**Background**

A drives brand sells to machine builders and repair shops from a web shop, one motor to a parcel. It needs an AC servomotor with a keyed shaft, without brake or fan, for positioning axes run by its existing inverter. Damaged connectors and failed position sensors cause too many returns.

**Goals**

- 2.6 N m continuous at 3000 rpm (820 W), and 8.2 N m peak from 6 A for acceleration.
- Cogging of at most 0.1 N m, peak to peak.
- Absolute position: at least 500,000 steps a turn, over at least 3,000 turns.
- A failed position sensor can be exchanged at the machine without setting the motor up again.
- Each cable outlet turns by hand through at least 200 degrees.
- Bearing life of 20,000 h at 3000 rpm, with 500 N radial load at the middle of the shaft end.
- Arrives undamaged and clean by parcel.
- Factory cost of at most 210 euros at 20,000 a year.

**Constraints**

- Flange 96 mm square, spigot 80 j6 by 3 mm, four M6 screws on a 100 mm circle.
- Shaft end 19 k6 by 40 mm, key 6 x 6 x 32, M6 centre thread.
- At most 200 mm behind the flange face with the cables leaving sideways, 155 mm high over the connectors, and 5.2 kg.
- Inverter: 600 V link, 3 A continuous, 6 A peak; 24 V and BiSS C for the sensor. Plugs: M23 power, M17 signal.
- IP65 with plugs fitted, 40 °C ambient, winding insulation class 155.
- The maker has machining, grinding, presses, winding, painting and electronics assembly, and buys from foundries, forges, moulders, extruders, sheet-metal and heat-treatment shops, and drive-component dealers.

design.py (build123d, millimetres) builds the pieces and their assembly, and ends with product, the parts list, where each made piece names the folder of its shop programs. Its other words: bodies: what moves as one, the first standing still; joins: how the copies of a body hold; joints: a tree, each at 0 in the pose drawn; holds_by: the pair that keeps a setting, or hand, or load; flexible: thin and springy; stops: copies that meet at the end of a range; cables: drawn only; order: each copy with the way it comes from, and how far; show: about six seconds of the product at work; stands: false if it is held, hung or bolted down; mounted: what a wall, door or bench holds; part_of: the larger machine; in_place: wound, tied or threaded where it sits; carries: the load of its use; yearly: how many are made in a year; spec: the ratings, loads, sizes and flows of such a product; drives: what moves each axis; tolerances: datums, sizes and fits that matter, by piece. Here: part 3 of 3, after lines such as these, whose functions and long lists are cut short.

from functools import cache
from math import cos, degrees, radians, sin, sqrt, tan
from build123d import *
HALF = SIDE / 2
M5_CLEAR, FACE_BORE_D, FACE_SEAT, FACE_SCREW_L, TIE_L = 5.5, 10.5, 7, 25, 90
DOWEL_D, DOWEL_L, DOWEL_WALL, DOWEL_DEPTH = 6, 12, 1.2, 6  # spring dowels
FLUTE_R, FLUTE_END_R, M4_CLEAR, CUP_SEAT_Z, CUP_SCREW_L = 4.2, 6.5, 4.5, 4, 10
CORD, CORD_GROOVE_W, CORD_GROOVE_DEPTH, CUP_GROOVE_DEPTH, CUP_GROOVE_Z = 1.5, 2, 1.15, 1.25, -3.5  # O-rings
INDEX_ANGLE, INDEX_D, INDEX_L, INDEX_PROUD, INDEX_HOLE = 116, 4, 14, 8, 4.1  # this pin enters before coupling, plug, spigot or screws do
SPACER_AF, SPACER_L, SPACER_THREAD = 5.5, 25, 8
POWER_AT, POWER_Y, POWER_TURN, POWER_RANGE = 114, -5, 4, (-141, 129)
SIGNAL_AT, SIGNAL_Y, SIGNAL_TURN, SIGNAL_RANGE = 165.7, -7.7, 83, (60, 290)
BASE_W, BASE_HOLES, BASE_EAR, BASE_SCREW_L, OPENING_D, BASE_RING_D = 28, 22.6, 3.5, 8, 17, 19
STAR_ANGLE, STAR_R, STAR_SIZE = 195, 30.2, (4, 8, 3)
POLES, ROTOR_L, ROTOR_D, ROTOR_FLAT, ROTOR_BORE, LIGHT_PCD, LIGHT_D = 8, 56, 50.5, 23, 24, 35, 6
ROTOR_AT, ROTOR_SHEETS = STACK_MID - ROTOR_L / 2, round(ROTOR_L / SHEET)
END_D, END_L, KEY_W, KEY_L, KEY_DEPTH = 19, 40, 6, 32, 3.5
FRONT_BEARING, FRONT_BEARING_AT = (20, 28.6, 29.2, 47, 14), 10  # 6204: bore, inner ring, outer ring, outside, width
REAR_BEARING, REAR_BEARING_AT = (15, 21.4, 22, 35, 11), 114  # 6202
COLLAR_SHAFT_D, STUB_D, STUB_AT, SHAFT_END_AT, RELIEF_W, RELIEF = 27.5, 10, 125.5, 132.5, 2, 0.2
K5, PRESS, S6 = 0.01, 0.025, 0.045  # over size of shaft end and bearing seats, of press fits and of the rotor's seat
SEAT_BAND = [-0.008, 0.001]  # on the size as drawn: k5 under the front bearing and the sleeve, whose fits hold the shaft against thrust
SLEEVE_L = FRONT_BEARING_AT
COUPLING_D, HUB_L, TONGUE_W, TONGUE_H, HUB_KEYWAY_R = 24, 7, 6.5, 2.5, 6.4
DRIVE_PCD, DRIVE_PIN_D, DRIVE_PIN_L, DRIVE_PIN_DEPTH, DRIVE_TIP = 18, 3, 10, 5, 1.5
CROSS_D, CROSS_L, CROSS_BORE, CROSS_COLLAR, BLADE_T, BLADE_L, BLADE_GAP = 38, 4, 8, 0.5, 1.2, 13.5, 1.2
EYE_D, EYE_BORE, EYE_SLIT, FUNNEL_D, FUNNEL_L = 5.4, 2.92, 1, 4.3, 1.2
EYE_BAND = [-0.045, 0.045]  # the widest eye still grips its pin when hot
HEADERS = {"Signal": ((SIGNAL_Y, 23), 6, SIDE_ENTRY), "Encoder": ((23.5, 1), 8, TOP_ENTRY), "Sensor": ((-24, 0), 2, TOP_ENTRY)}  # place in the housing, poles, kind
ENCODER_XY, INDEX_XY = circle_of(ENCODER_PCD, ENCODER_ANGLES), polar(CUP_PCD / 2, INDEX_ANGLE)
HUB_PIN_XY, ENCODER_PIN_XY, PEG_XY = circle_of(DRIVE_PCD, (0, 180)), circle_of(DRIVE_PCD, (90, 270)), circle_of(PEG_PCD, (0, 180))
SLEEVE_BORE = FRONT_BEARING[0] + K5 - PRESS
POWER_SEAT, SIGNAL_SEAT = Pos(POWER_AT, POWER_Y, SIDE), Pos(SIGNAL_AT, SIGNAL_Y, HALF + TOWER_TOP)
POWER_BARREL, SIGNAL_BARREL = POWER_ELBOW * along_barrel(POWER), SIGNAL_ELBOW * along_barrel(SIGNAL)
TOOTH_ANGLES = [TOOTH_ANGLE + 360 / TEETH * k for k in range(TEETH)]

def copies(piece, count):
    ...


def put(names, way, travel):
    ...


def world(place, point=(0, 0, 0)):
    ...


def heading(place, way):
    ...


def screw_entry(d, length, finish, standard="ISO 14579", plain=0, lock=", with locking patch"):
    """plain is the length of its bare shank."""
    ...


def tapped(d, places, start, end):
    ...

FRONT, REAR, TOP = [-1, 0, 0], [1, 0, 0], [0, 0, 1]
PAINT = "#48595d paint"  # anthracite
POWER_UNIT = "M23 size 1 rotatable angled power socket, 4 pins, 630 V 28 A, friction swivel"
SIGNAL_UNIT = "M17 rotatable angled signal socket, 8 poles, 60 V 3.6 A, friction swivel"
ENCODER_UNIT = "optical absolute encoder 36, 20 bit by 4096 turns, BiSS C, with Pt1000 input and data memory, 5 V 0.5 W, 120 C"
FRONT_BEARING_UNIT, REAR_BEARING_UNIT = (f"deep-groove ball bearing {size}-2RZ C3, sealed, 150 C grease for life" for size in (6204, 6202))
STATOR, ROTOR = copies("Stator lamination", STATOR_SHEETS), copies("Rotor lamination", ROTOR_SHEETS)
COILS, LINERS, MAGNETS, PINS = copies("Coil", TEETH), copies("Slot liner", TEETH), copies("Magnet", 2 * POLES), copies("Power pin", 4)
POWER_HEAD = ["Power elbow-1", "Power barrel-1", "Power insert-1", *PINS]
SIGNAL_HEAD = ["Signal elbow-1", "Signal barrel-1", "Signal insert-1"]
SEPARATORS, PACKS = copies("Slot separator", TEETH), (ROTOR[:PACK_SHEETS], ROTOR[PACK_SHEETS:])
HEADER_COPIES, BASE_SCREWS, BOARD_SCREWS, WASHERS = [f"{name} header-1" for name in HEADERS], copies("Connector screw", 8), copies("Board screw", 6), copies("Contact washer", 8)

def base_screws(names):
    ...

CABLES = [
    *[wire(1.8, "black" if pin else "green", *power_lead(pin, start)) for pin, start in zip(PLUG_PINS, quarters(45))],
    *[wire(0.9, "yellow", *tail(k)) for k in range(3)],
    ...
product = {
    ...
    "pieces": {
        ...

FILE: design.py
        "Stator lamination": {"folder": "stator_lamination", "material": "electrical steel M400-50A", "finish": "steel"},
        "Coil former": {"folder": "coil_former", "material": "PPS-GF40", "finish": "black plastic"},
        # Liners and separators are polyester film faced with aramid paper, class 155
        "Slot liner": {"folder": "slot_liner", "material": "PET", "finish": "#e8dfc0 plastic", "flexible": True},
        "Slot separator": {"folder": "slot_separator", "material": "PET", "finish": "#e8dfc0 plastic", "flexible": True},
        "Winding cover": {"folder": "winding_cover", "material": "PPS-GF40", "finish": "black plastic"},
        "Shaft": {"folder": "shaft", "material": "steel C45", "finish": "steel"},
        "Rotor lamination": {"folder": "rotor_lamination", "material": "electrical steel M400-50A", "finish": "steel"},
        "Balancing plate": {"folder": "balancing_plate", "material": "aluminium 6061-T6", "finish": "aluminium"},
        "Seal sleeve": {"folder": "seal_sleeve", "material": "bearing steel 100Cr6", "finish": "steel"},
        "Coupling hub": {"folder": "coupling_hub", "material": "alloy steel 42CrMo4", "finish": "steel"},
        "Coupling cross": {"folder": "coupling_cross", "material": "PPSU", "finish": "#d9c58c plastic"},  # PEEK
        "Encoder carrier": {"folder": "encoder_carrier", "material": "galvanised steel DX51D", "finish": "zinc steel"},
        "Interface board": {"folder": "interface_board", "material": "FR4", "finish": "green plastic"},
        "Protective cap": {"folder": "protective_cap", "material": "PP", "finish": "#48595d plastic"},
        "Rating label": {"folder": "rating_label", "material": "PET", "finish": "white plastic", "flexible": True},
        "Notice label": {"folder": "notice_label", "material": "PET", "finish": "#dc4a3a plastic", "flexible": True},
        "Warning label": {"folder": "warning_label", "material": "PET", "finish": "#e8b83a plastic", "flexible": True},
        "Coil": {"bought": "enamelled copper wire 0.5, class 180, 90 turns wound on the tooth (motor stator winding, 2.2 A)", "material": "copper", "finish": "copper", "grams": 25},
        "Stack coat": {"bought": "two-pack epoxy resin coat, anthracite, flowed over the welded stack", "material": "epoxy resin", "finish": PAINT, "grams": 7},
        "Retaining band": {"bought": "glass fibre banding tape in epoxy, 0.3", "material": "glass fibre", "finish": "#c9b46a plastic", "grams": 5},
        "Magnet": {"bought": "NdFeB N28UH motor rotor magnet 17.5 x 3 x 27.7, 1.05 T, 180 C", "material": "NdFeB", "finish": "nickel", "grams": 9.1},
        "Temperature sensor": {"bought": "Pt1000 temperature sensor with reinforced insulation, 4 kV, double PTFE sleeve on head and lead", "finish": "white plastic", "grams": 0.1},
        "Star crimp": {"bought": "insulated end splice 1.5 mm2", "finish": "blue plastic", "grams": 0.6},
        "Earth lug": {"bought": "ring terminal DIN 46234 4-1", "material": "copper", "finish": "tin", "grams": 0.7},
        "Winding socket": {"bought": "keyed crimp socket, 4 poles, 600 V 8.5 A, 150 C", "finish": "white plastic", "grams": 1.5},
        "Winding plug": {"bought": "keyed latching crimp plug, 4 poles, 600 V 8.5 A, 150 C", "finish": "white plastic", "grams": 1.5},
        "Front bearing inner ring": {"bought": FRONT_BEARING_UNIT, "material": "bearing steel 100Cr6", "finish": "steel", "grams": 40},
        "Front bearing outer ring": {"bought": FRONT_BEARING_UNIT, "material": "bearing steel 100Cr6", "finish": "steel", "grams": 66},
        "Rear bearing inner ring": {"bought": REAR_BEARING_UNIT, "material": "bearing steel 100Cr6", "finish": "steel", "grams": 17},
        "Rear bearing outer ring": {"bought": REAR_BEARING_UNIT, "material": "bearing steel 100Cr6", "finish": "steel", "grams": 28},
        "Rotor retaining ring": {"bought": "circlip DIN 471 24 x 1.2", "material": "spring steel", "finish": "blackened steel", "flexible": True},
        "Bore retaining ring": {"bought": "circlip DIN 472 47 x 1.75", "material": "spring steel", "finish": "blackened steel", "flexible": True},
        "Wave spring": {"bought": "bearing preload wave spring for a 35 bore, 0.46 thick, 4.6 free, 98 N at 2", "material": "spring steel", "finish": "steel", "flexible": True},
        "Shaft seal": {"bought": "radial shaft seal 25 x 40 x 6, FKM", "material": "rubber FKM", "finish": "black rubber", "grams": 8},
        "Key": {"bought": "parallel key DIN 6885 A 6 x 6 x 32", "material": "steel C45", "finish": "steel"},
        "Hub key": {"bought": "parallel key DIN 6885 A 3 x 3 x 6", "material": "steel C45", "finish": "steel"},
        "Dowel": {"bought": f"slotted spring pin ISO 8752 {DOWEL_D} x {DOWEL_L}", "material": "spring steel", "finish": "steel"},
        "Drive pin": {"bought": f"ISO2338 {DRIVE_PIN_D}x{DRIVE_PIN_L}"},
        "Index pin": {"bought": f"ISO2338 {INDEX_D}x{INDEX_L}"},
        "Encoder body": {"bought": ENCODER_UNIT, "material": "aluminium", "finish": "aluminium", "grams": 40, "threads": tapped(3, ENCODER_XY, 0, 7)},
        "Encoder shaft": {"bought": ENCODER_UNIT, "material": "stainless steel 304", "finish": "steel", "grams": 8},
        "Sensor socket": {"bought": "keyed snap-in panel socket, 2 poles, 125 C", "finish": "white plastic", "grams": 0.5},
        "Sensor plug": {"bought": "keyed floating snap-in panel plug, 2 poles, 125 C", "finish": "white plastic", "grams": 0.9},
        **{f"{name} header": {"bought": f"keyed board socket 1.25, {poles} poles, 125 C", "finish": "white plastic", "grams": 0.2} for name, (_, poles, _) in HEADERS.items()},
        **{f"{name} lead plug": {"bought": f"keyed crimp plug 1.25, {poles} poles, friction lock, 125 C", "finish": "white plastic", "grams": 0.1} for name, (_, poles, _) in HEADERS.items()},
        "Board spacer": {"bought": f"hexagon spacer M3 x {SPACER_L}, tapped at both ends", "material": "brass C360", "finish": "nickel",
                         "threads": tapped(3, [(0, 0)], 0, SPACER_THREAD) + tapped(3, [(0, 0)], SPACER_L, SPACER_L - SPACER_THREAD)},
        "Power base": {"bought": POWER_UNIT, "material": "zinc", "finish": PAINT, "grams": 30},
        "Power elbow": {"bought": POWER_UNIT, "material": "zinc", "finish": PAINT, "grams": 55},
        "Power barrel": {"bought": POWER_UNIT, "material": "brass C360", "finish": "nickel", "grams": 19},
        "Power insert": {"bought": POWER_UNIT, "material": "PBT-GF30 V0", "finish": "#8a1418 plastic", "grams": 8},
        "Power pin": {"bought": POWER_UNIT, "material": "brass C360", "finish": "gold", "grams": 0.8},
        "Signal base": {"bought": SIGNAL_UNIT, "material": "zinc", "finish": PAINT, "grams": 28},
        "Signal elbow": {"bought": SIGNAL_UNIT, "material": "zinc", "finish": PAINT, "grams": 30},
        "Signal barrel": {"bought": SIGNAL_UNIT, "material": "brass C360", "finish": "nickel", "grams": 10},
        "Signal insert": {"bought": SIGNAL_UNIT, "material": "PBT-GF30 V0", "finish": "#e6e2d0 plastic", "grams": 5},
        "Housing O-ring": {"bought": f"O-ring 69 x {CORD}, FKM", "material": "rubber FKM", "finish": "black rubber", "grams": 0.7},  # stretched 1% in its groove
        "Connector O-ring": {"bought": f"O-ring {BASE_RING_D} x {CORD}, FKM", "material": "rubber FKM", "finish": "black rubber", "grams": 0.2},
        "Bearing O-ring": {"bought": f"O-ring {REAR_BEARING[3]} x {CORD}, FKM", "material": "rubber FKM", "finish": "black rubber", "grams": 0.4},
        "Tie bolt": screw_entry(5, TIE_L, PAINT, "long", TIE_L - 22, ", zinc plated"),  # its head is painted with the finished motor
        "Face screw": screw_entry(5, FACE_SCREW_L, "zinc steel", lock=""),
        "Housing screw": screw_entry(4, CUP_SCREW_L, PAINT),
        "Earth screw": screw_entry(4, 8, "zinc steel", lock=""),
        "Connector screw": screw_entry(3, BASE_SCREW_L, PAINT, "ISO 14583"),
        "Carrier screw": screw_entry(3, 8, "zinc steel"),
        "Encoder screw": screw_entry(3, 6, "zinc steel"),
        "Board screw": screw_entry(3, 6, "zinc steel", "ISO 14583"),
        "Contact washer": {"bought": "serrated conical contact and lock washer 5.3 x 9 x 0.6, captive on its screw", "material": "spring steel", "finish": "zinc steel"},
        "Earth washer": {"bought": "serrated lock washer DIN 6798 A 4.3", "material": "spring steel", "finish": "zinc steel"},
    },
    "bodies": {
        "frame": ["Flange shield-1"],
        "rotor": ["Shaft-1", "Key-1", *ROTOR, *copies("Balancing plate", 2), *MAGNETS, "Retaining band-1", "Front bearing inner ring-1", "Rear bearing inner ring-1",
                  "Rotor retaining ring-1", "Seal sleeve-1", "Hub key-1", "Coupling hub-1", *copies("Drive pin", 2), "Coupling cross-1", "Encoder shaft-1"],
        "power elbow": [*POWER_HEAD, "Protective cap-1"],
        "signal elbow": SIGNAL_HEAD,
    },
    "joins": [
        *[[a, b, "weld"] for a, b in zip(STATOR, STATOR[1:])],  # seams along the pressed stack
        # One impregnation bonds all of the wound stator; each piece names one neighbour
        ["Stack coat-1", STATOR[0], "glue"], ["Coil former-1", STATOR[0], "glue"], ["Coil former-2", STATOR[-1], "glue"],
        *[[name, "Coil former-2", "glue"] for name in (*LINERS, *COILS, "Winding cover-1")], *[[a, b, "glue"] for a, b in zip(SEPARATORS, LINERS)],
        ["Star crimp-1", COILS[TOOTH_ANGLES.index(STAR_ANGLE)], "glue"],
        ["Temperature sensor-1", "Winding cover-1", "glue"], ["Winding socket-1", "Winding cover-1", "glue"], ["Winding plug-1", "Winding socket-1", "snap"],
        # Flange sealant closes the body's three joints, round each bolt hole too; the screws carry the load
        ["Flange shield-1", "Stator ring-1", "glue"], ["Stator ring-1", STATOR[0], "glue"], [STATOR[-1], "Rear shield-1", "glue"],
        *[[f"Dowel-{k + 1}", "Stator ring-1" if k < 2 else "Rear shield-1", "press"] for k in range(4)],
        *[[f"Dowel-{k + 1}", STATOR[4] if k < 2 else STATOR[-5], "press"] for k in range(4)],  # each grips ten sheets
        ["Index pin-1", "Rear shield-1", "press"], ["Front bearing outer ring-1", "Flange shield-1", "glue"],  # a retaining compound that lets go when heated
        *[[a, b, "crimp"] for pack in PACKS for a, b in zip(pack, pack[1:])],  # dimple in dimple
        *[[name, "Shaft-1", "glue"] for name in ROTOR],
        *[[name, "Shaft-1", "press"] for name in (*copies("Balancing plate", 2), "Key-1", "Hub key-1", "Front bearing inner ring-1", "Rear bearing inner ring-1", "Seal sleeve-1", "Coupling hub-1")],
        *[[name, "Coupling hub-1", "press"] for name in copies("Drive pin", 2)],
        *[["Coupling cross-1", name, "press"] for name in (*copies("Drive pin", 2), "Encoder shaft-1")],  # a light push fit in the slit eyes
        # A magnet is bonded to all the sheets under it, and the band to all the magnets
        *[[name, ROTOR[ROTOR_SHEETS * (1 + 2 * (k // POLES)) // 4], "glue"] for k, name in enumerate(MAGNETS)],
        ["Retaining band-1", "Magnet-1", "glue"],
        ["Balancing plate-1", PACKS[0][-1], "glue"], ["Balancing plate-2", ROTOR[-1], "glue"],  # heat eases their press fit
        ["Shaft seal-1", "Flange shield-1", "press"],
        ["Sensor socket-1", "Encoder carrier-1", "snap"], ["Sensor plug-1", "Rear shield-1", "snap"],
        *[[name, "Interface board-1", "solder"] for name in HEADER_COPIES], *[[f"{name} lead plug-1", f"{name} header-1", "press"] for name in HEADERS],
        ["Protective cap-1", "Power barrel-1", "snap"],
        ["Rating label-1", "Stack coat-1", "glue"], ["Notice label-1", "Flange shield-1", "glue"], ["Warning label-1", "Rear shield-1", "glue"],
    ],
    "joints": [
        {"name": "shaft", "type": "hinge", "on": "frame", "moves": "rotor", "at": [0, 0, HALF], "axis": REAR},
        {"name": "power swivel", "type": "hinge", "on": "frame", "moves": "power elbow", "at": world(POWER_SEAT), "axis": TOP,
         "range": [a - POWER_TURN for a in POWER_RANGE], "holds_by": ["Power base-1", "Power elbow-1"]},
        {"name": "signal swivel", "type": "hinge", "on": "frame", "moves": "signal elbow", "at": world(SIGNAL_SEAT), "axis": TOP,
         "range": [a - SIGNAL_TURN for a in SIGNAL_RANGE], "holds_by": ["Signal base-1", "Signal elbow-1"]},
    ],
    "stops": [*[{"joint": "power swivel", "at": a - POWER_TURN, "between": ["Power elbow-1", "Power base-1"]} for a in POWER_RANGE],
              *[{"joint": "signal swivel", "at": a - SIGNAL_TURN, "between": ["Signal elbow-1", "Signal base-1"]} for a in SIGNAL_RANGE]],

    "tolerances": {
        "Shaft": {"features": [{"at": [(FRONT_BEARING[0] + K5) / 2, 0, FRONT_BEARING_AT], "size": SEAT_BAND}]},
        "Seal sleeve": {"features": [{"at": [SLEEVE_BORE / 2, 0, SLEEVE_L / 2], "size": "JS6"}]},
        "Coupling hub": {"features": [{"at": [STUB_D / 2, 0, HUB_L / 2], "size": "JS7"}]},
        "Coupling cross": {"features": [{"at": [*xy, z], "size": EYE_BAND} for xy in HUB_PIN_XY + ENCODER_PIN_XY for z in (CROSS_L / 4, CROSS_L - 1.5 * FUNNEL_L)]},
    },
    "drives": [{"joint": "shaft", "by": ["Coil-1", "Magnet-1"], "rated": 2.6, "peak": 8.2, "speed": 18000, "brake": False}],
    "carries": [{"on": ["Shaft-1"], "newtons": 500}],
    "cables": CABLES,
    "order": [
        {"group": "stator", "steps": [
            {"put": [STATOR[0]]}, *[put(name, REAR, 5) for name in STATOR[1:]],
            put("Coil former-1", FRONT, 10), put("Coil former-2", REAR, 10), put(LINERS, REAR, 70), {"put": COILS, "in_place": "wound"},
            put(SEPARATORS, REAR, 75), put("Star crimp-1", REAR, 10), put("Winding cover-1", REAR, 10), put(["Temperature sensor-1", "Winding socket-1"], REAR, 15),
            {"put": ["Stack coat-1"], "in_place": "poured"}]},  # the dowel holes are plugged against the resin
        {"group": "ring", "steps": [{"put": ["Stator ring-1"]}, put(["Dowel-1", "Dowel-2"], REAR, 15)]},
        *[{"group": name, "steps": [{"put": [pack[0]]}, *[put(sheet, way, 5) for sheet in pack[1:]]]} for name, pack, way in zip(("front pack", "rear pack"), PACKS, (FRONT, REAR))],  # stacked in the die
        {"group": "hub", "steps": [{"put": ["Coupling hub-1"]}, put(copies("Drive pin", 2), REAR, 10)]},
        {"group": "rotor", "steps": [
            {"put": ["Shaft-1"]}, *[put(names, REAR, 100) for names in ("Balancing plate-1", "@front pack", MAGNETS[:POLES], "@rear pack", MAGNETS[POLES:])],
            put("Balancing plate-2", REAR, 50), put("Rotor retaining ring-1", REAR, 35), {"put": ["Retaining band-1"], "in_place": "wound"}]},
        {"group": "flange", "steps": [
            {"put": ["Flange shield-1"]}, put(["Front bearing inner ring-1", "Front bearing outer ring-1"], REAR, 25), put("Bore retaining ring-1", REAR, 10)]},
        # The rotor stands on the anvil by its shaft's bare rear end, while a tube presses the front bearing's inner ring on, and then the sleeve.
        # It is turned over onto its drive end for the rear bearing and the hub.
        {"group": "drive end", "steps": [
            {"put": ["@rotor"]}, put("@flange", FRONT, 80), put("Seal sleeve-1", FRONT, 55), put("Shaft seal-1", FRONT, 55),
            put(["Rear bearing inner ring-1", "Rear bearing outer ring-1"], REAR, 25), put("Hub key-1", TOP, 25), put("@hub", REAR, 15)]},
        # Encoder, carrier and board are cabled in the open, and go into the housing as one
        {"group": "board", "steps": [{"put": ["Interface board-1"]}, put(HEADER_COPIES, FRONT, 10), put(["Encoder lead plug-1", "Sensor lead plug-1"], FRONT, 10)]},
        {"group": "encoder", "steps": [
            {"put": ["Encoder carrier-1"]}, put(["Encoder body-1", "Encoder shaft-1"], REAR, 20), put(copies("Encoder screw", 3), FRONT, 20), put("Sensor socket-1", FRONT, 20),
            put(copies("Board spacer", 3), REAR, 25), put(BOARD_SCREWS[::2], FRONT, 20), put("@board", REAR, 15), put(BOARD_SCREWS[1::2], REAR, 10)]},
        {"group": "encoder module", "steps": [
            {"put": ["Encoder housing-1"]}, put("@encoder", FRONT, 45), put(copies("Carrier screw", 3), FRONT, 25), put("Housing O-ring-1", FRONT, 10),
            put("Connector O-ring-2", TOP, 10), put("Signal lead plug-1", TOP, 35), put(["Signal base-1", *SIGNAL_HEAD], TOP, 15), *base_screws(BASE_SCREWS[4:])]},
        {"put": ["Rear shield-1"]}, put(["Dowel-3", "Dowel-4"], FRONT, 15), put("Index pin-1", REAR, 10), put("Bearing O-ring-1", FRONT, 30),
        put("Earth washer-1", FRONT, 30), put("Earth lug-1", FRONT, 30), put("Earth screw-1", FRONT, 35),
        put("Sensor plug-1", FRONT, 55),  # on the stator's lead, with the stator held beside the shield; the earth lead's contact clicks into the winding's socket then
        put("@stator", FRONT, 30), put("@ring", FRONT, 15), put(WASHERS[:4], FRONT, 15), put(copies("Tie bolt", 4), FRONT, 95),
        put("Wave spring-1", FRONT, 115), put("@drive end", FRONT, 130), put(WASHERS[4:], FRONT, 15), put(copies("Face screw", 4), FRONT, 40),
        put("Coupling cross-1", REAR, 15), put("@encoder module", REAR, 20), put(copies("Housing screw", 4), REAR, 55),
        put("Connector O-ring-1", TOP, 10), put("Winding plug-1", TOP, 25), put(["Power base-1", *POWER_HEAD], TOP, 15), *base_screws(BASE_SCREWS[:4]),  # the socket comes wired to its plug
        put("Protective cap-1", heading(POWER_BARREL, (0, 0, 1)), 30), put("Key-1", TOP, 10),
        put(["Rating label-1", "Notice label-1"], TOP, 5), put("Warning label-1", [0, -1, 0], 5),
    ],
    "show": [{"move": {"shaft": 720}, "seconds": 2, "steady": True}, {"move": {"shaft": 450}, "seconds": 0.8},
             {"move": {"power swivel": -100, "signal swivel": 120}, "seconds": 1.2}, {"move": {"power swivel": 0, "signal swivel": 0}, "seconds": 1},
             {"move": {"shaft": 1080}, "seconds": 1.2}],
    "spec": {"grams": 4600, "size": [220, None, None], "volts": 400, "watts": 820, "ip": 65, "mates": [["Flange shield-1", "PCD 100"], ["Shaft-1", "M6"]],
             "loads": [{"joint": "shaft", "newton_metres": 8.2}, {"on": "Shaft-1", "newtons": 500, "way": [0, 0, -1], "at": [-END_L / 2, 0, HALF]}]},
}
